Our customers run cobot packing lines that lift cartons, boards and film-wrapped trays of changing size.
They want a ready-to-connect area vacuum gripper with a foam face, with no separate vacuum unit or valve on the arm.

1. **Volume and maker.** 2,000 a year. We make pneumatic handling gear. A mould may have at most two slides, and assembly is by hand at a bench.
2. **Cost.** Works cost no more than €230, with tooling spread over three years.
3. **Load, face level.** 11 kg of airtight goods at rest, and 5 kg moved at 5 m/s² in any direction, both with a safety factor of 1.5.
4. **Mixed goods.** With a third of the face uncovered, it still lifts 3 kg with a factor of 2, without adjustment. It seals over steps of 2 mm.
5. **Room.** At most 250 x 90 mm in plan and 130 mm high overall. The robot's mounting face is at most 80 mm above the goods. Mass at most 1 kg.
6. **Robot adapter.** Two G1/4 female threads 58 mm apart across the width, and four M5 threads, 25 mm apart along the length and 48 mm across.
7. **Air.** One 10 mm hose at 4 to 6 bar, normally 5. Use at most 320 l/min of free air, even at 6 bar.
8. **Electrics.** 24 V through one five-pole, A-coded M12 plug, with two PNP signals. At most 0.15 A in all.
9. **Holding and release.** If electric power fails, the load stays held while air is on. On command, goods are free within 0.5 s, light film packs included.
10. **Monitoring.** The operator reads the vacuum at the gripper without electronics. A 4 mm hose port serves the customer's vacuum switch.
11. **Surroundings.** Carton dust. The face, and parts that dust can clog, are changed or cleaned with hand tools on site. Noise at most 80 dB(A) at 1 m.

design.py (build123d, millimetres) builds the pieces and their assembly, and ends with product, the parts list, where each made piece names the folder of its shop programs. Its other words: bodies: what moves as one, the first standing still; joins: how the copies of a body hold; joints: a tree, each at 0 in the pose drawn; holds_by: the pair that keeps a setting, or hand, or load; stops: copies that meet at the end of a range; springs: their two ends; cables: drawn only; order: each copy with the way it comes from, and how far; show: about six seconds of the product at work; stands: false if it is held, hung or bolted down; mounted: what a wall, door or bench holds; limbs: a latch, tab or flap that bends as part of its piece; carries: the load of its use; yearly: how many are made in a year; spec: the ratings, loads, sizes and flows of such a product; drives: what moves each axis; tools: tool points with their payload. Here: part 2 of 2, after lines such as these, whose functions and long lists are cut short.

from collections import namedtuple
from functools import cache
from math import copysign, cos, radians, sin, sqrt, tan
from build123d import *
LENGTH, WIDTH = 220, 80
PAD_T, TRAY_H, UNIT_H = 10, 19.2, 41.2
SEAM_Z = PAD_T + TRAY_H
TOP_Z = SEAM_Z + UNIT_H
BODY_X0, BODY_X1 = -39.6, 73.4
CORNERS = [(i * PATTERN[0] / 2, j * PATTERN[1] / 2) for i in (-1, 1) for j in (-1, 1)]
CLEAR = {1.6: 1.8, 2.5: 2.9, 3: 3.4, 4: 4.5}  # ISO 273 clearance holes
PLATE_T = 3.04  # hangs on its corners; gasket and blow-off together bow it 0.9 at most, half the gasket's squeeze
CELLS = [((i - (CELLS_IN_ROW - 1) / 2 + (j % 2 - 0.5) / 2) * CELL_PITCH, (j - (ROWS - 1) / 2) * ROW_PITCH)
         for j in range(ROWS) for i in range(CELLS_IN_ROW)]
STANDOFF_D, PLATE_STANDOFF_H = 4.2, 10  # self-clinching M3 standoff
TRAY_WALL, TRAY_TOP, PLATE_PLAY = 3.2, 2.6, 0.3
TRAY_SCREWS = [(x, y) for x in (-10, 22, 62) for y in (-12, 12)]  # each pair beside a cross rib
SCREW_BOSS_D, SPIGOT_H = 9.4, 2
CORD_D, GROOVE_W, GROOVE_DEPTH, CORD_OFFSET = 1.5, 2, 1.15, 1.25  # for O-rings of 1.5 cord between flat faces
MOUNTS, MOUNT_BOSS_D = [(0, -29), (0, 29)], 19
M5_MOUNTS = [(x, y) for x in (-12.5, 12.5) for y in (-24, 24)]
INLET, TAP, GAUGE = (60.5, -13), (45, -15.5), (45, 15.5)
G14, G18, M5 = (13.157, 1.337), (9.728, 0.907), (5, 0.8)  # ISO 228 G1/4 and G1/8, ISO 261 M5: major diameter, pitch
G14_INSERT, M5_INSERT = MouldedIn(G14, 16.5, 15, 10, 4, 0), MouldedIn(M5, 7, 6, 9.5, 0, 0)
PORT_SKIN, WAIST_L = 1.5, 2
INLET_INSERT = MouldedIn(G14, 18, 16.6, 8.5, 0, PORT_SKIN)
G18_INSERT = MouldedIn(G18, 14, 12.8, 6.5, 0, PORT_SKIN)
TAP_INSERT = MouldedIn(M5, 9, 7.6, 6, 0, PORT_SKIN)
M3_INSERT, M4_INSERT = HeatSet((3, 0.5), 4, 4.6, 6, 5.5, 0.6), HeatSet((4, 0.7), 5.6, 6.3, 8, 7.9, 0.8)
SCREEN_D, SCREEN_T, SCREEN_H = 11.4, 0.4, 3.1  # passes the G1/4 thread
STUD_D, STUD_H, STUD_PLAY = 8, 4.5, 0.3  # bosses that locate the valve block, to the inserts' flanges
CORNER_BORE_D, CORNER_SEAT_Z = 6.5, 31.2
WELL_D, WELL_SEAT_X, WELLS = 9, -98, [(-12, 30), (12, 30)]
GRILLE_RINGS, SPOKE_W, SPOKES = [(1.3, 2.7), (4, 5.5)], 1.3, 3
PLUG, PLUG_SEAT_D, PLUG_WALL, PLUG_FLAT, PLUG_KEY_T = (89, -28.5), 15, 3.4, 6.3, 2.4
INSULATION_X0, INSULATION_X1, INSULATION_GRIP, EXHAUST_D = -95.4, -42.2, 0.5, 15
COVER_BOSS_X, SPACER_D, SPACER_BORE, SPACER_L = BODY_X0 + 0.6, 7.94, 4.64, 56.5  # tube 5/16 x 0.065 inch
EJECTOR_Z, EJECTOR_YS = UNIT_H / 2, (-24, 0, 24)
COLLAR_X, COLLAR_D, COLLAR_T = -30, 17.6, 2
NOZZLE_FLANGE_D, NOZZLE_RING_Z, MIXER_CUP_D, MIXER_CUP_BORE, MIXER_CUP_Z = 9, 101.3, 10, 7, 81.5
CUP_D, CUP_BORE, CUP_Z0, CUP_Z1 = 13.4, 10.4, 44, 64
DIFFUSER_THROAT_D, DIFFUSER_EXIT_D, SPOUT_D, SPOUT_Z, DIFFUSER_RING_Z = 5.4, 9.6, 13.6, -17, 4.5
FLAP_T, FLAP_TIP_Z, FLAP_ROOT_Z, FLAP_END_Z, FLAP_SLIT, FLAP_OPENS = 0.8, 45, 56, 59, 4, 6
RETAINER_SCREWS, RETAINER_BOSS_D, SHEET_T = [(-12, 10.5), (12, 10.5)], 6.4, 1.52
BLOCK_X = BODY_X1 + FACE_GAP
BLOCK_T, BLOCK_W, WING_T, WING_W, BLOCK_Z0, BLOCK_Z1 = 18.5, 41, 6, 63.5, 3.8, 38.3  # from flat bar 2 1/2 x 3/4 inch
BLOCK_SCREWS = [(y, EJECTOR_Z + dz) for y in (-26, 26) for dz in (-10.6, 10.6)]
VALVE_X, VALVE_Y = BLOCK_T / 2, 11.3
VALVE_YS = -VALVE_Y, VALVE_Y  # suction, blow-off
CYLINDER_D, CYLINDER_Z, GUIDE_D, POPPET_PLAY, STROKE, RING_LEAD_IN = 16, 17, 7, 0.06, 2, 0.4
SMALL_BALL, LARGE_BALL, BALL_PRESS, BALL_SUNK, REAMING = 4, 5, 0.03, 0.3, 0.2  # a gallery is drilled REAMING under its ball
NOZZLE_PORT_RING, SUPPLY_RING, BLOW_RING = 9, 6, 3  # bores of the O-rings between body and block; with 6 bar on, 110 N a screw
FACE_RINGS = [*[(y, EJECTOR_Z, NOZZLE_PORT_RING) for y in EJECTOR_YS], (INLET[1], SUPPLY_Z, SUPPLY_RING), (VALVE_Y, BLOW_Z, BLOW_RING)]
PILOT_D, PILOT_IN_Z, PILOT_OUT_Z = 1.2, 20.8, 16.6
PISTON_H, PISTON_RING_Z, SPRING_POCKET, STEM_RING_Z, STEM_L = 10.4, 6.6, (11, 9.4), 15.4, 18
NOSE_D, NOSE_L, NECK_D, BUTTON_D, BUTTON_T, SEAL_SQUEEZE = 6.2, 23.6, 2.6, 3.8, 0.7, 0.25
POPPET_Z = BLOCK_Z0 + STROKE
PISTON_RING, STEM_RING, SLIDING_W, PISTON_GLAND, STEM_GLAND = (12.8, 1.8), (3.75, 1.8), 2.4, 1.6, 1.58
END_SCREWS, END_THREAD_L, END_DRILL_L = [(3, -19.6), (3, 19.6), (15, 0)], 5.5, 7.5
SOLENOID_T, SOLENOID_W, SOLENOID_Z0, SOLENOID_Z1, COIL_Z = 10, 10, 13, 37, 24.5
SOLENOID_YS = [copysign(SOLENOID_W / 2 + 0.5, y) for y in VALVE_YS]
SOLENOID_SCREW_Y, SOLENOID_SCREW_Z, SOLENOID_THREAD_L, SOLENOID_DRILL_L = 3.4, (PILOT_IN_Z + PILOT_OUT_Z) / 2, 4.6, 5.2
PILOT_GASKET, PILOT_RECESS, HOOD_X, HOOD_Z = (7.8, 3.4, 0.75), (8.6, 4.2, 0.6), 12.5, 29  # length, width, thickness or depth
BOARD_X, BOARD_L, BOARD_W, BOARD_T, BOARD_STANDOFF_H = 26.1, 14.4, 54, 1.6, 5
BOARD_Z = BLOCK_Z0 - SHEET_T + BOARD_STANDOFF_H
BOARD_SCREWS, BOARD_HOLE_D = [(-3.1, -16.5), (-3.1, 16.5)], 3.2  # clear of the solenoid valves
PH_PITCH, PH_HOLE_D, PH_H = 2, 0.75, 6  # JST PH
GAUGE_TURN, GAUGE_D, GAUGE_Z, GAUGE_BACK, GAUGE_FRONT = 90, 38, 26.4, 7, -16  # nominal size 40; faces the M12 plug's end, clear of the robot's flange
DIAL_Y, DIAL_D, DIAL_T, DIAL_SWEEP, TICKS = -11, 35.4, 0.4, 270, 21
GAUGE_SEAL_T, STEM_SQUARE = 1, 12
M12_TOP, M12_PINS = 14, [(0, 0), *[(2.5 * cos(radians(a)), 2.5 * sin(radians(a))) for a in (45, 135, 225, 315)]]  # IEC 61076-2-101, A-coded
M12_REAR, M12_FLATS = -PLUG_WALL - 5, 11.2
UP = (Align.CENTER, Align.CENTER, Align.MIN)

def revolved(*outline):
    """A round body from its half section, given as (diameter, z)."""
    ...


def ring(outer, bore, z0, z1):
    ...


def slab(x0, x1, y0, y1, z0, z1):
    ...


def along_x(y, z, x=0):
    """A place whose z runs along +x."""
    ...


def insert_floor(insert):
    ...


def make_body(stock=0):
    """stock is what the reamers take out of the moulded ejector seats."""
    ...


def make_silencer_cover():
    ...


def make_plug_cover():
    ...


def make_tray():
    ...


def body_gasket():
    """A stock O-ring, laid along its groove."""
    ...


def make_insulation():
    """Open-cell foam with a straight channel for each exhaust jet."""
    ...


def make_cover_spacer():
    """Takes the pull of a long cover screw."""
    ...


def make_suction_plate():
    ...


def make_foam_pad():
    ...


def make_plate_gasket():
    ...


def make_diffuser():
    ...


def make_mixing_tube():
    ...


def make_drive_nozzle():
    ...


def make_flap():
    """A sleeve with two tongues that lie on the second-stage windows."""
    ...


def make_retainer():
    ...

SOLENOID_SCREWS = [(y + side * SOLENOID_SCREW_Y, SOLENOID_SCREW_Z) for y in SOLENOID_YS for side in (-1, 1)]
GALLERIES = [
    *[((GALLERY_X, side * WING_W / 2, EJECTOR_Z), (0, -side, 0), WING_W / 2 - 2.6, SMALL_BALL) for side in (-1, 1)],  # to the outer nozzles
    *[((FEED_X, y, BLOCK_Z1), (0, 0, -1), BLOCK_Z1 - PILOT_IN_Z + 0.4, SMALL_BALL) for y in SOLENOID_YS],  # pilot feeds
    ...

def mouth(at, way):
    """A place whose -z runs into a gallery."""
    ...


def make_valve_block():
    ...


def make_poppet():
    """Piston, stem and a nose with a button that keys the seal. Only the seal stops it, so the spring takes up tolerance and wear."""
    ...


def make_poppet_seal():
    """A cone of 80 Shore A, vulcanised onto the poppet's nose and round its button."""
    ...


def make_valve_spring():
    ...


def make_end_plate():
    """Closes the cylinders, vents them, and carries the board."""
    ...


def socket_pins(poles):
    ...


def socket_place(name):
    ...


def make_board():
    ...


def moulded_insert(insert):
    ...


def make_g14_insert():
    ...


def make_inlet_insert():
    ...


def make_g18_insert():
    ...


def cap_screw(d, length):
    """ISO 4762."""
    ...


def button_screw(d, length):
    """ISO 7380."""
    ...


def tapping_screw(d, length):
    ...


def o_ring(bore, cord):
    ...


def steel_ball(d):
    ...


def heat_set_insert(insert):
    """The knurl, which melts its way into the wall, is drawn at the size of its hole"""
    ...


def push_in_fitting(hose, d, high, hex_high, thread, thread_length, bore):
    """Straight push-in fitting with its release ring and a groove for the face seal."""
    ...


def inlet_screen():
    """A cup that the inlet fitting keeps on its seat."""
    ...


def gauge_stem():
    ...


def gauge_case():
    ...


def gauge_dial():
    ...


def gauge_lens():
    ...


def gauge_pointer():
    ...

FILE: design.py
def plug_shell():
    """M12 x 1 panel plug, put through from inside."""
    with BuildPart() as shell:
        add(revolved((10.4, -PLUG_WALL - 2.2), (14.4, -PLUG_WALL - 2.2), (14.4, -PLUG_WALL), (12, -PLUG_WALL), (12, M12_TOP - 2), (11, M12_TOP - 1.3), (10.4, M12_TOP - 1.3)))
        add(slab(PLUG_FLAT, 8, -5, 5, M12_REAR, 0), mode=Mode.SUBTRACT)
        with PolarLocations(M12_FLATS / 2, 2, 55):  # flats on the thread
            Box(2, 12, M12_TOP, align=(Align.MIN, Align.CENTER, Align.MIN), mode=Mode.SUBTRACT)
    return shell.part


def plug_insert():
    with BuildPart() as insert:
        add(revolved((0, M12_REAR), (10.4, M12_REAR), (10.4, M12_TOP - 1.3), (10.9, M12_TOP - 1.3), (10.9, M12_TOP), (8.4, M12_TOP), (8.4, 4), (0, 4)))
        add(slab(-0.7, 0.7, 3.2, 4.5, 4, M12_TOP - 1))  # A-coding key
        with Locations(*M12_PINS):
            add(ring(1, 0, M12_REAR, 4), mode=Mode.SUBTRACT)
    return insert.part


def plug_nut():
    with BuildPart() as nut:
        with BuildSketch():
            RegularPolygon(6.8, 6, major_radius=False, rotation=22)
            Circle(7.5, mode=Mode.INTERSECT)
        extrude(amount=4)
        Cylinder(7.5, 1, align=UP)
        Cylinder(6, 4, align=UP, mode=Mode.SUBTRACT)
    return nut.part


def solenoid_valve():
    """Both versions have this outside and these ports; its z is the upper unit's."""
    half = SOLENOID_W / 2
    with BuildPart() as valve:
        add(slab(0, SOLENOID_T, -half, half, SOLENOID_Z0, SOLENOID_Z1))
        chamfer(valve.edges().filter_by(Axis.Z).group_by(Axis.X)[-1], 0.2)
        add(slab(1.5, SOLENOID_T, -half, half, COIL_Z - 0.3, COIL_Z + 0.3) - slab(0, SOLENOID_T - 0.6, 0.6 - half, half - 0.6, 0, SOLENOID_Z1), mode=Mode.SUBTRACT)
        add(slab(SOLENOID_T, HOOD_X + 1.5, -3, 3, HOOD_Z, HOOD_Z + 5))
        with Locations(*[along_x(side * SOLENOID_SCREW_Y, SOLENOID_SCREW_Z) for side in (-1, 1)]):
            add(ring(CLEAR[1.6], 0, 0, SOLENOID_T), mode=Mode.SUBTRACT)
        with BuildSketch(Plane.YZ):  # the gasket's recess between the screws; the valve's body seats on the block
            with Locations((0, SOLENOID_SCREW_Z)):
                SlotOverall(*PILOT_RECESS[:2], rotation=90)
        extrude(amount=PILOT_RECESS[2], mode=Mode.SUBTRACT)
        with Locations(along_x(0, PILOT_IN_Z)):
            add(ring(PILOT_D, 0, 0, 3), mode=Mode.SUBTRACT)
        with Locations(along_x(0, PILOT_OUT_Z)):
            add(ring(PILOT_D, 0, 0, SOLENOID_T), mode=Mode.SUBTRACT)
    return valve.part


def pilot_gasket():
    with BuildPart() as gasket:
        with BuildSketch(Plane.YZ):
            with Locations((0, SOLENOID_SCREW_Z)):
                SlotOverall(*PILOT_GASKET[:2], rotation=90)
            with Locations((0, PILOT_IN_Z), (0, PILOT_OUT_Z)):
                Circle(PILOT_D / 2 + 0.2, mode=Mode.SUBTRACT)
        extrude(amount=PILOT_GASKET[2])
    return gasket.part


@cache
def ph_socket(poles):
    half = (poles - 1) * PH_PITCH / 2 + 1.95
    with BuildPart() as socket:
        add(slab(-half, half, -2.8, 1.7, 0, PH_H))
        add(slab(0.5 - half, half - 0.5, -2.3, 1.2, 1.2, PH_H), mode=Mode.SUBTRACT)
        add(slab(-0.6, 0.6, 1, 1.7, 2.5, PH_H), mode=Mode.SUBTRACT)
        with Locations(*socket_pins(poles)):
            add(ring(PH_HOLE_D - 0.1, 0, -3.4, 5))
    return socket.part


@cache
def ph_plug(poles):
    half = (poles - 1) * PH_PITCH / 2 + 1.95
    with BuildPart() as plug:
        add(slab(0.5 - half, half - 0.5, -2.3, 1.2, 1.2, PH_H))
        add(slab(-0.5, 0.5, 1, 1.7, 2.7, PH_H))
        add(slab(-half, half, -2.8, 1.7, PH_H, PH_H + 2))
        with Locations(*socket_pins(poles)):
            add(ring(PH_HOLE_D - 0.1, 0, 1.2, 5), mode=Mode.SUBTRACT)
    return plug.part


# ---------------------------------------------------------------- places

UNIT = Pos(0, 0, SEAM_Z)
TRAY = Pos(0, 0, PAD_T)
VALVES = Pos(BLOCK_X, 0, SEAM_Z)
BOARD = VALVES * Pos(BOARD_X, 0, BOARD_Z)
BOARD_TOP = BOARD * Pos(0, 0, BOARD_T)
EJECTORS = [UNIT * along_x(y, EJECTOR_Z, COLLAR_X) * Rot(0, 0, 90) for y in EJECTOR_YS]
POPPETS = [VALVES * Pos(VALVE_X, y, POPPET_Z) for y in VALVE_YS]
FACE_SEALS = [VALVES * along_x(y, z, -GROOVE_DEPTH / 2) for y, z, _ in FACE_RINGS]
BALLS = [(VALVES * mouth(at, way) * Pos(0, 0, -BALL_SUNK - ball / 2), ball) for at, way, _, ball in GALLERIES]
GAUGE_AT = Pos(*GAUGE, TOP_Z) * Rot(0, 0, GAUGE_TURN)
PLUG_AT = Pos(*PLUG, TOP_Z)
FLIP = Rot(180, 0, 0)
UPRIGHT = Plane.YZ.location

if __name__ == "__main__":
    g14_insert, m5_insert = make_g14_insert(), moulded_insert(M5_INSERT)
    m3_insert, m4_insert = heat_set_insert(M3_INSERT), heat_set_insert(M4_INSERT)
    plate_standoff, board_standoff = ring(STANDOFF_D, 3, 0, PLATE_STANDOFF_H), ring(STANDOFF_D, 3, 0, BOARD_STANDOFF_H)
    solenoid, solenoid_gasket = solenoid_valve(), pilot_gasket()
    plug_pin = revolved((0, M12_REAR - 1), (1, M12_REAR - 1), (1, 10), (0.4, 10.5), (0, 10.5))
    assembly = Compound(children=[
        UNIT * make_body(),  # Body-1
        UNIT * make_silencer_cover(),  # Silencer cover-1
        UNIT * make_plug_cover(),  # Plug cover-1
        TRAY * make_tray(),  # Tray-1
        TRAY * make_suction_plate(),  # Suction plate-1
        Pos(0, 0, 0) * make_foam_pad(),  # Foam pad-1
        TRAY * Pos(0, 0, PLATE_T) * make_plate_gasket(),  # Plate gasket-1
        UNIT * Pos(0, 0, -GROOVE_DEPTH / 2) * body_gasket(),  # Body gasket-1
        UNIT * Pos(INSULATION_X1, 0, 0) * make_insulation(),  # Sound insulation-1
        *[TRAY * Pos(x, y) * plate_standoff for x, y in CORNERS],  # Plate standoff
        *[UNIT * Pos(x, y, CORNER_SEAT_Z) * cap_screw(3, 45) for x, y in CORNERS],  # Corner screw
        *[UNIT * Pos(x, y, -TRAY_TOP - SPIGOT_H) * FLIP * cap_screw(4, 10) for x, y in TRAY_SCREWS],  # Tray screw
        *[UNIT * along_x(y, z, WELL_SEAT_X) * FLIP * cap_screw(4, 70) for y, z in WELLS],  # Cover screw
        *[UNIT * along_x(y, z, COVER_BOSS_X - SPACER_L) * make_cover_spacer() for y, z in WELLS],  # Cover spacer
        *[UNIT * along_x(y, z, COVER_BOSS_X) * FLIP * m4_insert for y, z in WELLS],  # M4 insert
        *[UNIT * Pos(x, y, -SPIGOT_H) * FLIP * m4_insert for x, y in TRAY_SCREWS],  # M4 insert
        *[UNIT * along_x(y, z, BODY_X1 + STUD_H) * m3_insert for y, z in BLOCK_SCREWS],  # M3 insert
        *[Pos(x, y, TOP_Z) * g14_insert for x, y in MOUNTS],  # Large insert
        *[Pos(x, y, TOP_Z) * m5_insert for x, y in M5_MOUNTS],  # M5 insert
        Pos(*INLET, TOP_Z - PORT_SKIN) * make_inlet_insert(),  # Inlet insert-1
        Pos(*GAUGE, TOP_Z - PORT_SKIN) * make_g18_insert(),  # Gauge insert-1
        Pos(*TAP, TOP_Z - PORT_SKIN) * moulded_insert(TAP_INSERT),  # Tap insert-1
        UNIT * Pos(*INLET, insert_floor(INLET_INSERT) - SCREEN_T) * inlet_screen(),  # Inlet screen-1
        Pos(*INLET, TOP_Z) * Rot(0, 0, 52) * push_in_fitting(10, 16, 23, 4.8, G14[0], 7, (8, -7)),  # Air inlet-1
        Pos(*INLET, TOP_Z + 0.4) * o_ring(13, 1),  # Inlet O-ring-1
        Pos(*TAP, TOP_Z) * Rot(0, 0, 22) * push_in_fitting(4, 7.8, 14.3, 3.2, 5, 5, (2.4, -1)),  # Vacuum tap-1
        Pos(*TAP, TOP_Z + 0.4) * o_ring(5, 1),  # Tap O-ring-1
        GAUGE_AT * ring(13.5, G18[0] + 0.1, 0, GAUGE_SEAL_T),  # Gauge seal-1
        GAUGE_AT * gauge_stem(),  # Gauge stem-1
        GAUGE_AT * gauge_case(),  # Gauge case-1
        GAUGE_AT * gauge_dial(),  # Gauge dial-1
        GAUGE_AT * gauge_lens(),  # Gauge lens-1
        GAUGE_AT * gauge_pointer(),  # Gauge pointer-1
        PLUG_AT * plug_shell(),  # Plug shell-1
        PLUG_AT * plug_insert(),  # Plug insert-1
        *[PLUG_AT * Pos(x, y) * plug_pin for x, y in M12_PINS],  # Plug pin
        PLUG_AT * plug_nut(),  # Plug nut-1
        *[place * make_diffuser() for place in EJECTORS],  # Diffuser
        *[place * make_flap() for place in EJECTORS],  # Check flap
        *[place * make_mixing_tube() for place in EJECTORS],  # Mixing tube
        *[place * make_drive_nozzle() for place in EJECTORS],  # Drive nozzle
        *[place * Pos(0, 0, DIFFUSER_RING_Z) * o_ring(11.5, 1.5) for place in EJECTORS],  # Diffuser O-ring
        *[place * Pos(0, 0, NOZZLE_RING_Z) * o_ring(4.2, 1) for place in EJECTORS],  # Nozzle O-ring
        UNIT * Pos(COLLAR_X - COLLAR_T - SHEET_T, 0, 0) * UPRIGHT * make_retainer(),  # Retainer-1
        *[UNIT * along_x(y, z, COLLAR_X - COLLAR_T - SHEET_T) * FLIP * tapping_screw(2.9, 9.5) for y, z in RETAINER_SCREWS],  # Retainer screw
        *[place * o_ring(NOZZLE_PORT_RING, CORD_D) for place in FACE_SEALS[:3]],  # Nozzle port O-ring
        FACE_SEALS[3] * o_ring(SUPPLY_RING, CORD_D),  # Supply O-ring-1
        FACE_SEALS[4] * o_ring(BLOW_RING, CORD_D),  # Blow-off O-ring-1
        VALVES * make_valve_block(),  # Valve block-1
        *[place * steel_ball(d) for place, d in BALLS if d == SMALL_BALL],  # Small plug ball
        *[place * steel_ball(d) for place, d in BALLS if d == LARGE_BALL],  # Large plug ball
        *[VALVES * along_x(y, z, WING_T) * cap_screw(3, 8) for y, z in BLOCK_SCREWS],  # Block screw
        *[place * make_poppet() for place in POPPETS],  # Poppet
        *[place * Pos(0, 0, NOSE_L) * make_poppet_seal() for place in POPPETS],  # Poppet seal
        *[place * Pos(0, 0, PISTON_RING_Z) * o_ring(*PISTON_RING) for place in POPPETS],  # Piston O-ring
        *[place * Pos(0, 0, STEM_RING_Z) * o_ring(*STEM_RING) for place in POPPETS],  # Stem O-ring
        *[place * Pos(0, 0, -STROKE) * make_valve_spring() for place in POPPETS],  # Valve spring
        VALVES * Pos(0, 0, BLOCK_Z0 - SHEET_T) * make_end_plate(),  # End plate-1
        *[VALVES * Pos(x, y, BLOCK_Z0 - SHEET_T) * FLIP * button_screw(2.5, 6) for x, y in END_SCREWS],  # End plate screw
        *[VALVES * Pos(BLOCK_T - (PILOT_GASKET[2] - PILOT_RECESS[2]) / 2, y) * solenoid_gasket for y in SOLENOID_YS],  # Pilot gasket
        VALVES * Pos(BLOCK_T, SOLENOID_YS[0]) * solenoid,  # Suction solenoid-1
        VALVES * Pos(BLOCK_T, SOLENOID_YS[1]) * solenoid,  # Blow-off solenoid-1
        *[VALVES * along_x(y, z, BLOCK_T + SOLENOID_T) * cap_screw(1.6, 14) for y, z in SOLENOID_SCREWS],  # Solenoid screw
        *[BOARD * Pos(x, y, -BOARD_STANDOFF_H) * board_standoff for x, y in BOARD_SCREWS],  # Board standoff
        BOARD * make_board(),  # Valve board-1
        *[BOARD_TOP * Pos(x, y) * button_screw(3, 6) for x, y in BOARD_SCREWS],  # Board screw
        BOARD_TOP * socket_place("J1") * ph_socket(5),  # Supply socket-1
        BOARD_TOP * socket_place("J1") * ph_plug(5),  # Supply lead plug-1
        *[BOARD_TOP * socket_place(name) * ph_socket(2) for name in ("J2", "J3")],  # Coil socket
        *[BOARD_TOP * socket_place(name) * ph_plug(2) for name in ("J2", "J3")],  # Coil lead plug
    ])


# ---------------------------------------------------------------- product

def point(place, *at):
    return [round(v, 3) for v in (place * Pos(*at)).position]


def copies(name, count):
    return [f"{name}-{i + 1}" for i in range(count)]


def put(names, way, travel):
    return {"put": [names] if isinstance(names, str) else names, "from": way, "travel": travel}


def thread(male, size, z0, z1):
    return {"male": male, "d": size[0], "pitch": size[1], "from": [0, 0, z0], "to": [0, 0, z1]}


def made(folder, material, finish, **more):
    return {"folder": folder, "material": material, "finish": finish, **more}


def bought(name, material, finish, grams, **more):
    return {"bought": name, "material": material, "finish": finish, "grams": grams, **more}


def heat_set(insert, grams):
    name = f"flanged heat-set insert M{insert.thread[0]} x {insert.length}, knurl {insert.knurl} for a {insert.hole} hole"
    return bought(name, "brass", "brass", grams, threads=[thread(False, insert.thread, 0, -insert.length)])


def moulded_in(insert, grams):
    name = f"knurled moulded-in insert M{insert.thread[0]}, {insert.band} x {insert.length}"
    return bought(name, "brass", "brass", grams, threads=[thread(False, insert.thread, 0, -insert.length)])


def stock_ring(bore, cord):
    return {"bought": f"ORING {bore}x{cord}"}


ABOVE, BELOW, EXHAUST_END, PLUG_END = [0, 0, 1], [0, 0, -1], [-1, 0, 0], [1, 0, 0]
DARK, NICKEL = "#4d4f61 plastic", "nickel"
DIAL_WAY = [round(sin(radians(GAUGE_TURN)), 4), round(-cos(radians(GAUGE_TURN)), 4), 0]
GAUGE_NAME = "vacuum gauge 40 mm, -1 to 0 bar, G1/8 below"
PLUG_NAME = "M12 panel plug, 5 poles, A-coded, 4 A, with leads"
GAUGE_PARTS = ["Gauge stem-1", "Gauge case-1", "Gauge dial-1", "Gauge lens-1", "Gauge pointer-1"]
PLUG_PARTS = ["Plug shell-1", "Plug insert-1", *copies("Plug pin", 5)]
VALVE_NAMES = ("suction valve", "blow-off valve")
SOLENOIDS = ["Suction solenoid-1", "Blow-off solenoid-1"]
FLAPS = [(f"flap {i + 1} {side}", i, way) for i in range(3) for side, way in (("upper", 1), ("lower", -1))]
MOULDED_IN = [*copies("Large insert", 2), *copies("M5 insert", 4), "Inlet insert-1", "Gauge insert-1", "Tap insert-1"]
PLUG_BALLS = copies("Small plug ball", 4) + copies("Large plug ball", 3)
PILOT_NEWTONS, PILOT_PEAK = 81, 98  # 5 and 6 bar on the ring between 16 and 7 mm


def coil_lead(name, y, pole, colour):
    """From the coil's terminal hood down to its plug."""
    pin = socket_pins(2)[pole]
    return {"d": 0.9, "finish": colour, "through": [
        ["frame", point(VALVES, BLOCK_T + HOOD_X + 0.5 - pole, y + copysign(1, y) * pin[0], HOOD_Z), BELOW],
        ["frame", point(BOARD_TOP * socket_place(name), *pin, PH_H + 2), BELOW]]}


def supply_lead(pin, colour):
    """From a pin of the M12 plug to the same pole of the board's plug, with a loop that lets the cover lift clear."""
    x, y, z = point(PLUG_AT, *M12_PINS[pin], M12_REAR - 1)
    end = point(BOARD_TOP * socket_place("J1"), *socket_pins(5)[pin - 1], PH_H + 2)
    outer, far = x < PLUG[0], y < PLUG[1]
    fall_x, rise_x = PLUG[0] - (4 if outer else 2.6), PLUG[0] + (5 if outer else 3.6)
    lane_y, turn_z = PLUG[1] - (4.6 if far else 2.4), SEAM_Z + 8
    across = [round(v, 3) for v in Vector(end[0] - rise_x, end[1] - lane_y, 0).normalized()]
    return {"d": 0.9, "finish": colour, "through": [
        ["frame", [x, y, z], BELOW], ["frame", [fall_x, lane_y, turn_z], BELOW],
        ["frame", [(fall_x + rise_x) / 2, lane_y, turn_z - (rise_x - fall_x) / 2], PLUG_END], ["frame", [rise_x, lane_y, turn_z], ABOVE],
        ["frame", [rise_x, lane_y, end[2] + 3], ABOVE], ["frame", [(rise_x + end[0]) / 2, (lane_y + end[1]) / 2, end[2] + 3 + (end[1] - lane_y) / 2], across],
        ["frame", [end[0], end[1], end[2] + 3], BELOW], ["frame", end, BELOW]]}


def ejector_steps(i):
    return [{"put": [f"Diffuser-{i}"]}, put(f"Check flap-{i}", PLUG_END, 25), put(f"Mixing tube-{i}", PLUG_END, 25), put(f"Drive nozzle-{i}", PLUG_END, 15),
            put(f"Diffuser O-ring-{i}", EXHAUST_END, 25), put(f"Nozzle O-ring-{i}", PLUG_END, 5)]


def poppet_steps(i):
    return [{"put": [f"Poppet-{i}"]}, put(f"Poppet seal-{i}", ABOVE, 5), put(f"Piston O-ring-{i}", BELOW, 10), put(f"Stem O-ring-{i}", ABOVE, 14)]


def flaps(angle):
    return {name: angle for name, _, _ in FLAPS}


product = {
    "name": "Area vacuum gripper 220 x 80 with foam pad",
    "yearly": 2000,
    "pieces": {
        "Body": made("body", "PA6-GF30", "#d4d5d1 plastic"),
        "Silencer cover": made("silencer_cover", "PC-ABS", DARK),
        "Plug cover": made("plug_cover", "PC-ABS", DARK),
        "Tray": made("tray", "PC-ABS", "#d9dbdf plastic"),
        "Suction plate": made("suction_plate", "aluminium 5052-H32", "aluminium"),
        "Foam pad": made("foam_pad", "foam", "black foam"),
        "Plate gasket": made("plate_gasket", "foam", "black foam"),
        "Sound insulation": made("sound_insulation", "foam", "grey foam"),
        "Cover spacer": made("cover_spacer", "aluminium 6061-T6", "aluminium"),
        "Large insert": made("large_insert", "brass C360", "brass", threads=[thread(False, G14, 0, -G14_INSERT.length)]),
        "Inlet insert": made("inlet_insert", "brass C360", "brass", threads=[thread(False, G14, 0, -INLET_INSERT.length)]),
        "Gauge insert": made("gauge_insert", "brass C360", "brass", threads=[thread(False, G18, 0, -G18_INSERT.length)]),
        "Diffuser": made("diffuser", "acetal (POM)", "#2b4f9e plastic"),
        "Mixing tube": made("mixing_tube", "acetal (POM)", "white plastic"),
        "Drive nozzle": made("drive_nozzle", "brass C360", "brass"),
        "Check flap": made("check_flap", "rubber NBR", "black rubber"),
        "Retainer": made("retainer", "aluminium 5052-H32", "aluminium"),
        "Valve block": made("valve_block", "aluminium 6061-T6", "aluminium"),
        "Poppet": made("poppet", "brass C360", "brass"),
        "Poppet seal": made("poppet_seal", "rubber NBR", "black rubber"),
        "Valve spring": made("valve_spring", "stainless steel 304", "stainless steel"),
        "End plate": made("end_plate", "aluminium 5052-H32", "aluminium"),
        "Valve board": made("valve_board", "FR4", "green plastic"),
        "Plate standoff": {"bought": "STANDOFF M3x10"},
        "Board standoff": {"bought": "STANDOFF M3x5"},
        # All machine screws have a nylon locking patch; those that bear on plastic take 0.25 N m (M3) or 0.5 N m (M4).
        "Corner screw": {"bought": "ISO4762 M3x45", "finish": "blackened steel"},
        "Cover screw": {"bought": "ISO4762 M4x70", "finish": "blackened steel"},
        "Block screw": {"bought": "ISO4762 M3x8"},
        "Solenoid screw": {"bought": "ISO4762 M1.6x14"},
        "End plate screw": {"bought": "ISO7380 M2.5x6"},
        "Board screw": {"bought": "ISO7380 M3x6"},
        "Tray screw": {"bought": "ISO4762 M4x10"},
        "Retainer screw": {"bought": "TAPPING 2.9x9.5"},
        "M3 insert": heat_set(M3_INSERT, 0.4),
        "M4 insert": heat_set(M4_INSERT, 1.1),
        "M5 insert": moulded_in(M5_INSERT, 1.6),
        "Tap insert": moulded_in(TAP_INSERT, 2.1),
        "Small plug ball": {"bought": f"BALL {SMALL_BALL}", "material": "stainless steel 420", "finish": "stainless steel"},
        "Large plug ball": {"bought": f"BALL {LARGE_BALL}", "material": "stainless steel 420", "finish": "stainless steel"},
        "Body gasket": bought("NBR O-ring, 50 Shore A, bore 103, cord 1.5", "rubber NBR", "black rubber", 0.7),
        "Nozzle port O-ring": stock_ring(NOZZLE_PORT_RING, CORD_D),
        "Supply O-ring": stock_ring(SUPPLY_RING, CORD_D),
        "Blow-off O-ring": stock_ring(BLOW_RING, CORD_D),
        "Inlet O-ring": {"bought": "ORING 13x1"},
        "Tap O-ring": {"bought": "ORING 5x1"},
        "Diffuser O-ring": {"bought": "ORING 11.5x1.5"},
        "Nozzle O-ring": {"bought": "ORING 4.2x1"},
        "Piston O-ring": stock_ring(*PISTON_RING),
        "Stem O-ring": stock_ring(*STEM_RING),
        "Inlet screen": bought("wire mesh cup screen for G1/4, 11.4 x 3.1", "stainless steel 304", "stainless steel", 0.2),
        # The ports seal by their rings, and take thread locker and a light torque: inlet 2 N m, gauge 1.5 N m, tap 0.3 N m.
        "Air inlet": bought("push-in fitting G1/4 for 10 mm hose", "brass", NICKEL, 21, threads=[thread(True, G14, 0, -7)]),
        "Vacuum tap": bought("self-sealing push-in fitting M5 for 4 mm hose", "brass", NICKEL, 4, threads=[thread(True, M5, 0, -5)]),
        "Gauge seal": bought("sealing washer G1/8", "PA6", "black plastic", 0.1),
        "Gauge stem": bought(GAUGE_NAME, "brass", "brass", 20, threads=[thread(True, G18, GAUGE_SEAL_T, -7)]),
        "Gauge case": bought(GAUGE_NAME, "ABS", "black plastic", 28),
        "Gauge dial": bought(GAUGE_NAME, "aluminium", "white paint", 1),
        "Gauge lens": bought(GAUGE_NAME, "PC", "clear", 2),
        "Gauge pointer": bought(GAUGE_NAME, "aluminium", "black paint", 0.1),
        "Plug shell": bought(PLUG_NAME, "brass", NICKEL, 6, threads=[thread(True, (12, 1), M12_TOP - 1.3, 0)]),
        "Plug insert": bought(PLUG_NAME, "PA6", "black plastic", 2),
        "Plug pin": bought(PLUG_NAME, "brass", "gold", 0.15),
        "Plug nut": bought("flanged panel nut M12 x 1", "brass", NICKEL, 2, threads=[thread(False, (12, 1), 0, 4)]),
        "Suction solenoid": bought("solenoid valve 10 mm, 3/2 normally open, 24 V 1 W, with leads", "PBT-GF30", "black plastic", 11),
        "Blow-off solenoid": bought("solenoid valve 10 mm, 3/2 normally closed, 24 V 1 W, with leads", "PBT-GF30", "black plastic", 11),
        "Pilot gasket": bought("interface gasket of a 10 mm valve", "rubber NBR", "black rubber", 0.1),
        "Supply socket": bought("JST B5B-PH-K header, 5 poles", "PA6", "white plastic", 0.3),
        "Supply lead plug": bought("JST PHR-5 plug with crimp contacts", "PA6", "white plastic", 0.3),
        "Coil socket": bought("JST B2B-PH-K header, 2 poles", "PA6", "white plastic", 0.15),
        "Coil lead plug": bought("JST PHR-2 plug with crimp contacts", "PA6", "white plastic", 0.15),
    },
    "bodies": {
        "frame": ["Body-1"],
        **{name: [f"{piece}-{i}" for piece in ("Poppet", "Poppet seal", "Piston O-ring", "Stem O-ring")] for i, name in enumerate(VALVE_NAMES, 1)},
        "pointer": ["Gauge pointer-1"],
    },
    "joins": [
        *[[name, "Body-1", "overmould"] for name in MOULDED_IN],
        *[[name, "Body-1", "press"] for name in copies("M3 insert", 4) + copies("M4 insert", 8)],  # pressed in hot, down to their flanges
        *[[name, "Valve block-1", "press"] for name in PLUG_BALLS],
        *[[name, "Suction plate-1", "press"] for name in copies("Plate standoff", 4)],
        *[[name, "End plate-1", "press"] for name in copies("Board standoff", 2)],
        ["Foam pad-1", "Suction plate-1", "glue"],
        ["Plate gasket-1", "Suction plate-1", "glue"],
        *[[f"Poppet seal-{i}", f"Poppet-{i}", "overmould"] for i in (1, 2)],
        ["Gauge lens-1", "Gauge case-1", "press"],
        *[[name, "Plug insert-1", "press"] for name in ("Plug shell-1", *copies("Plug pin", 5))],
        # The nozzle is knurled; the diffuser also grips through the flap's rubber root. In use both joints stand on their shoulders.
        *[[f"Mixing tube-{i}", f"{other}-{i}", "press"] for i in (1, 2, 3) for other in ("Diffuser", "Drive nozzle")],
        *[[name, "Valve board-1", "solder"] for name in ("Supply socket-1", *copies("Coil socket", 2))],
        # The lead plugs hold by their friction locks and pull out by hand
        ["Supply lead plug-1", "Supply socket-1", "press"],
        *[[f"Coil lead plug-{i}", f"Coil socket-{i}", "press"] for i in (1, 2)],
    ],
    "joints": [
        # With no air on, both poppets rest shut. Pilot air opens them from 4 bar with 23 N over the spring, and the springs shut them
        # against 6 bar with 22 N to spare; the greased rings drag about 12 N.
        # The suction valve's pilot is normally open, so with air on and no power the gripper sucks.
        *[{"name": name, "type": "slide", "on": "frame", "moves": name, "at": point(place, 0, 0, PISTON_RING_Z), "axis": BELOW, "range": [0, STROKE]}
          for name, place in zip(VALVE_NAMES, POPPETS)],
        {"name": "gauge", "type": "hinge", "on": "frame", "moves": "pointer", "at": point(GAUGE_AT, 0, DIAL_Y, GAUGE_Z), "axis": DIAL_WAY,
         "range": [0, DIAL_SWEEP], "holds_by": "load"},
    ],
    "stops": [{"joint": name, "at": at, "between": [f"{piece}-{i}", other]}
              for i, name in enumerate(VALVE_NAMES, 1) for at, piece, other in ((0, "Poppet seal", "Valve block-1"), (STROKE, "Poppet", "End plate-1"))],
    "springs": [{"copy": f"Valve spring-{i}", "from": ["frame", point(place, 0, 0, -STROKE)], "to": [name, point(place, 0, 0, SPRING_POCKET[1])]}
                for i, (name, place) in enumerate(zip(VALVE_NAMES, POPPETS), 1)],
    "limbs": [{"name": name, "of": f"Check flap-{i + 1}",
               "box": [[-CUP_D / 2, min(0, way * CUP_D / 2), FLAP_TIP_Z - 1], [CUP_D / 2, max(0, way * CUP_D / 2), FLAP_ROOT_Z]],
               "at": point(EJECTORS[i], 0, way * (CUP_BORE - FLAP_T) / 2, FLAP_ROOT_Z), "axis": [0, -way, 0], "range": [0, FLAP_OPENS]} for name, i, way in FLAPS],
    "drives": [{"joint": name, "by": ["Valve block-1", f"Poppet-{i}"], "rated": PILOT_NEWTONS, "peak": PILOT_PEAK, "speed": 130}
               for i, name in enumerate(VALVE_NAMES, 1)],
    # The rating is for airtight goods, at rest and lying level; fast moves take lighter loads.
    # The load hangs on the vacuum in the cells, 190 N at -0.6 bar and more with the foam round them, and not on the foam itself
    "tools": [{"on": "Foam pad-1", "at": [0, 0, 0], "payload_kg": 11}],
    # Supply: 24 V, 0.1 A from the robot on M12 pin 1, return on pin 3; board socket J1 has the same numbers, pin 5 is spare.
    # Suction valve: PNP output on pin 4, transistor Q1, socket J2, coil 24 V 42 mA; it stops suction.
    # Blow-off valve: PNP output on pin 2, transistor Q2, socket J3, coil 24 V 42 mA; it starts blow-off.
    # The cell's stop circuit halts the robot and leaves the air on, so the load stays held.
    "cables": [
        *[supply_lead(pin, f"{colour} plastic") for pin, colour in enumerate(("brown", "white", "blue", "black"), 1)],
        *[coil_lead(name, y, pole, colour) for name, y in zip(("J2", "J3"), SOLENOID_YS) for pole, colour in enumerate(("red plastic", "black plastic"))],
    ],

    "order": [
        {"put": MOULDED_IN},  # on the mould's pins
        put("Body-1", BELOW, 45),
        put(copies("M3 insert", 4), PLUG_END, 10),
        put(copies("M4 insert", 2), EXHAUST_END, 12),
        put(copies("M4 insert", 8)[2:], BELOW, 12),
        *[{"group": name, "steps": poppet_steps(i)} for i, name in enumerate(VALVE_NAMES, 1)],
        {"group": "end plate", "steps": [{"put": ["End plate-1"]}, put(copies("Board standoff", 2), BELOW, 8)]},
        {"group": "board", "steps": [{"put": ["Valve board-1"]}, put(["Supply socket-1", *copies("Coil socket", 2)], ABOVE, 6)]},
        {"group": "valve unit", "steps": [
            {"put": ["Valve block-1"]}, *[put(name, [-v for v in way], 8) for name, (_, way, *_) in zip(PLUG_BALLS, GALLERIES)],
            put("@suction valve", BELOW, 36), put("@blow-off valve", BELOW, 36), put(copies("Valve spring", 2), BELOW, 15),
            put("@end plate", BELOW, 10), put(copies("End plate screw", 3), BELOW, 10),
            put(copies("Pilot gasket", 2), PLUG_END, 15), put(SOLENOIDS, PLUG_END, 15), put(copies("Solenoid screw", 4), PLUG_END, 20)]},
        put([*copies("Nozzle port O-ring", 3), "Supply O-ring-1", "Blow-off O-ring-1"], PLUG_END, 10),
        put("@valve unit", PLUG_END, 10),
        put(copies("Block screw", 4), PLUG_END, 35),
        put("@board", PLUG_END, 20),
        put(copies("Board screw", 2), ABOVE, 35),
        put(copies("Coil lead plug", 2), ABOVE, 35),
        *[step for i in (1, 2, 3) for step in ({"group": f"ejector {i}", "steps": ejector_steps(i)}, put(f"@ejector {i}", EXHAUST_END, 120))],
        put("Retainer-1", EXHAUST_END, 20),
        put(copies("Retainer screw", 2), EXHAUST_END, 20),
        {"group": "tray", "steps": [{"put": ["Tray-1"]}, put("Body gasket-1", ABOVE, 5)]},
        put("@tray", BELOW, 10),
        put(copies("Tray screw", 6), BELOW, 35),
        {"group": "silencer", "steps": [{"put": ["Silencer cover-1"]}, put("Sound insulation-1", BELOW, 45), put(copies("Cover spacer", 2), PLUG_END, 62)]},
        put("@silencer", EXHAUST_END, 20),
        put(copies("Cover screw", 2), EXHAUST_END, 85),
        put("Supply lead plug-1", ABOVE, 35),
        {"group": "plug cover", "steps": [{"put": ["Plug cover-1"]}, put(PLUG_PARTS, BELOW, 60), put("Plug nut-1", ABOVE, 18)]},
        put("@plug cover", ABOVE, 45),
        {"group": "suction plate", "steps": [{"put": ["Suction plate-1"]}, put(copies("Plate standoff", 4), BELOW, 12), put("Plate gasket-1", ABOVE, 12)]},
        put("@suction plate", BELOW, 15),
        put(copies("Corner screw", 4), ABOVE, 60),
        put("Foam pad-1", BELOW, 10),
        put("Inlet screen-1", ABOVE, 15),
        put(["Gauge seal-1", "Inlet O-ring-1", "Tap O-ring-1"], ABOVE, 5),
        put(GAUGE_PARTS, ABOVE, 12),
        put(["Air inlet-1", "Vacuum tap-1"], ABOVE, 12),
    ],
    "show": [
        {"move": {"suction valve": STROKE}, "seconds": 0.5},  # air on
        {"move": {**flaps(FLAP_OPENS), "gauge": 50}, "seconds": 0.8},  # both stages draw
        {"move": {**flaps(0), "gauge": 0.6 * DIAL_SWEEP}, "seconds": 1.4},  # sealed on the load at -0.6 bar
        {"move": {"gauge": 0.62 * DIAL_SWEEP}, "seconds": 1.2},  # carrying
        {"move": {"suction valve": 0, "blow-off valve": STROKE}, "seconds": 0.4},
        {"move": {"gauge": 0}, "seconds": 0.9},  # the load is blown off
        {"move": {"blow-off valve": 0}, "seconds": 0.8},
    ],
    "carries": [{"on": ["Suction plate-1"], "newtons": 220}],
    "stands": False,
    "mounted": copies("Large insert", 2),
    "spec": {
        "size": [LENGTH, WIDTH, 116], "grams": 810, "volts": 24, "watts": 2,
        "mates": [["Large insert-1", "G1/4"], ["Large insert-2", "G1/4"], ["M5 insert-1", "M5"], ["Plug shell-1", "M12x1"]],
        "flows": [
            {"of": "air", "bar": 5, "in": [*INLET, TOP_Z + 15], "out": point(EJECTORS[1], 0, 0, 0),
             "open": {"suction valve": STROKE}, "shut": {"suction valve": 0}, "bore": 1.2},
            {"of": "air", "bar": 5, "in": [*INLET, TOP_Z + 15], "out": [*CELLS[8], PAD_T / 2],
             "open": {"blow-off valve": STROKE}, "shut": {"blow-off valve": 0}, "bore": 1.2},
            {"of": "air", "in": [*CELLS[8], PAD_T / 2], "out": [-LENGTH / 2 + 1, 0, SEAM_Z + EJECTOR_Z + sum(GRILLE_RINGS[1]) / 2], "bore": 1.2},
        ],
    },
}
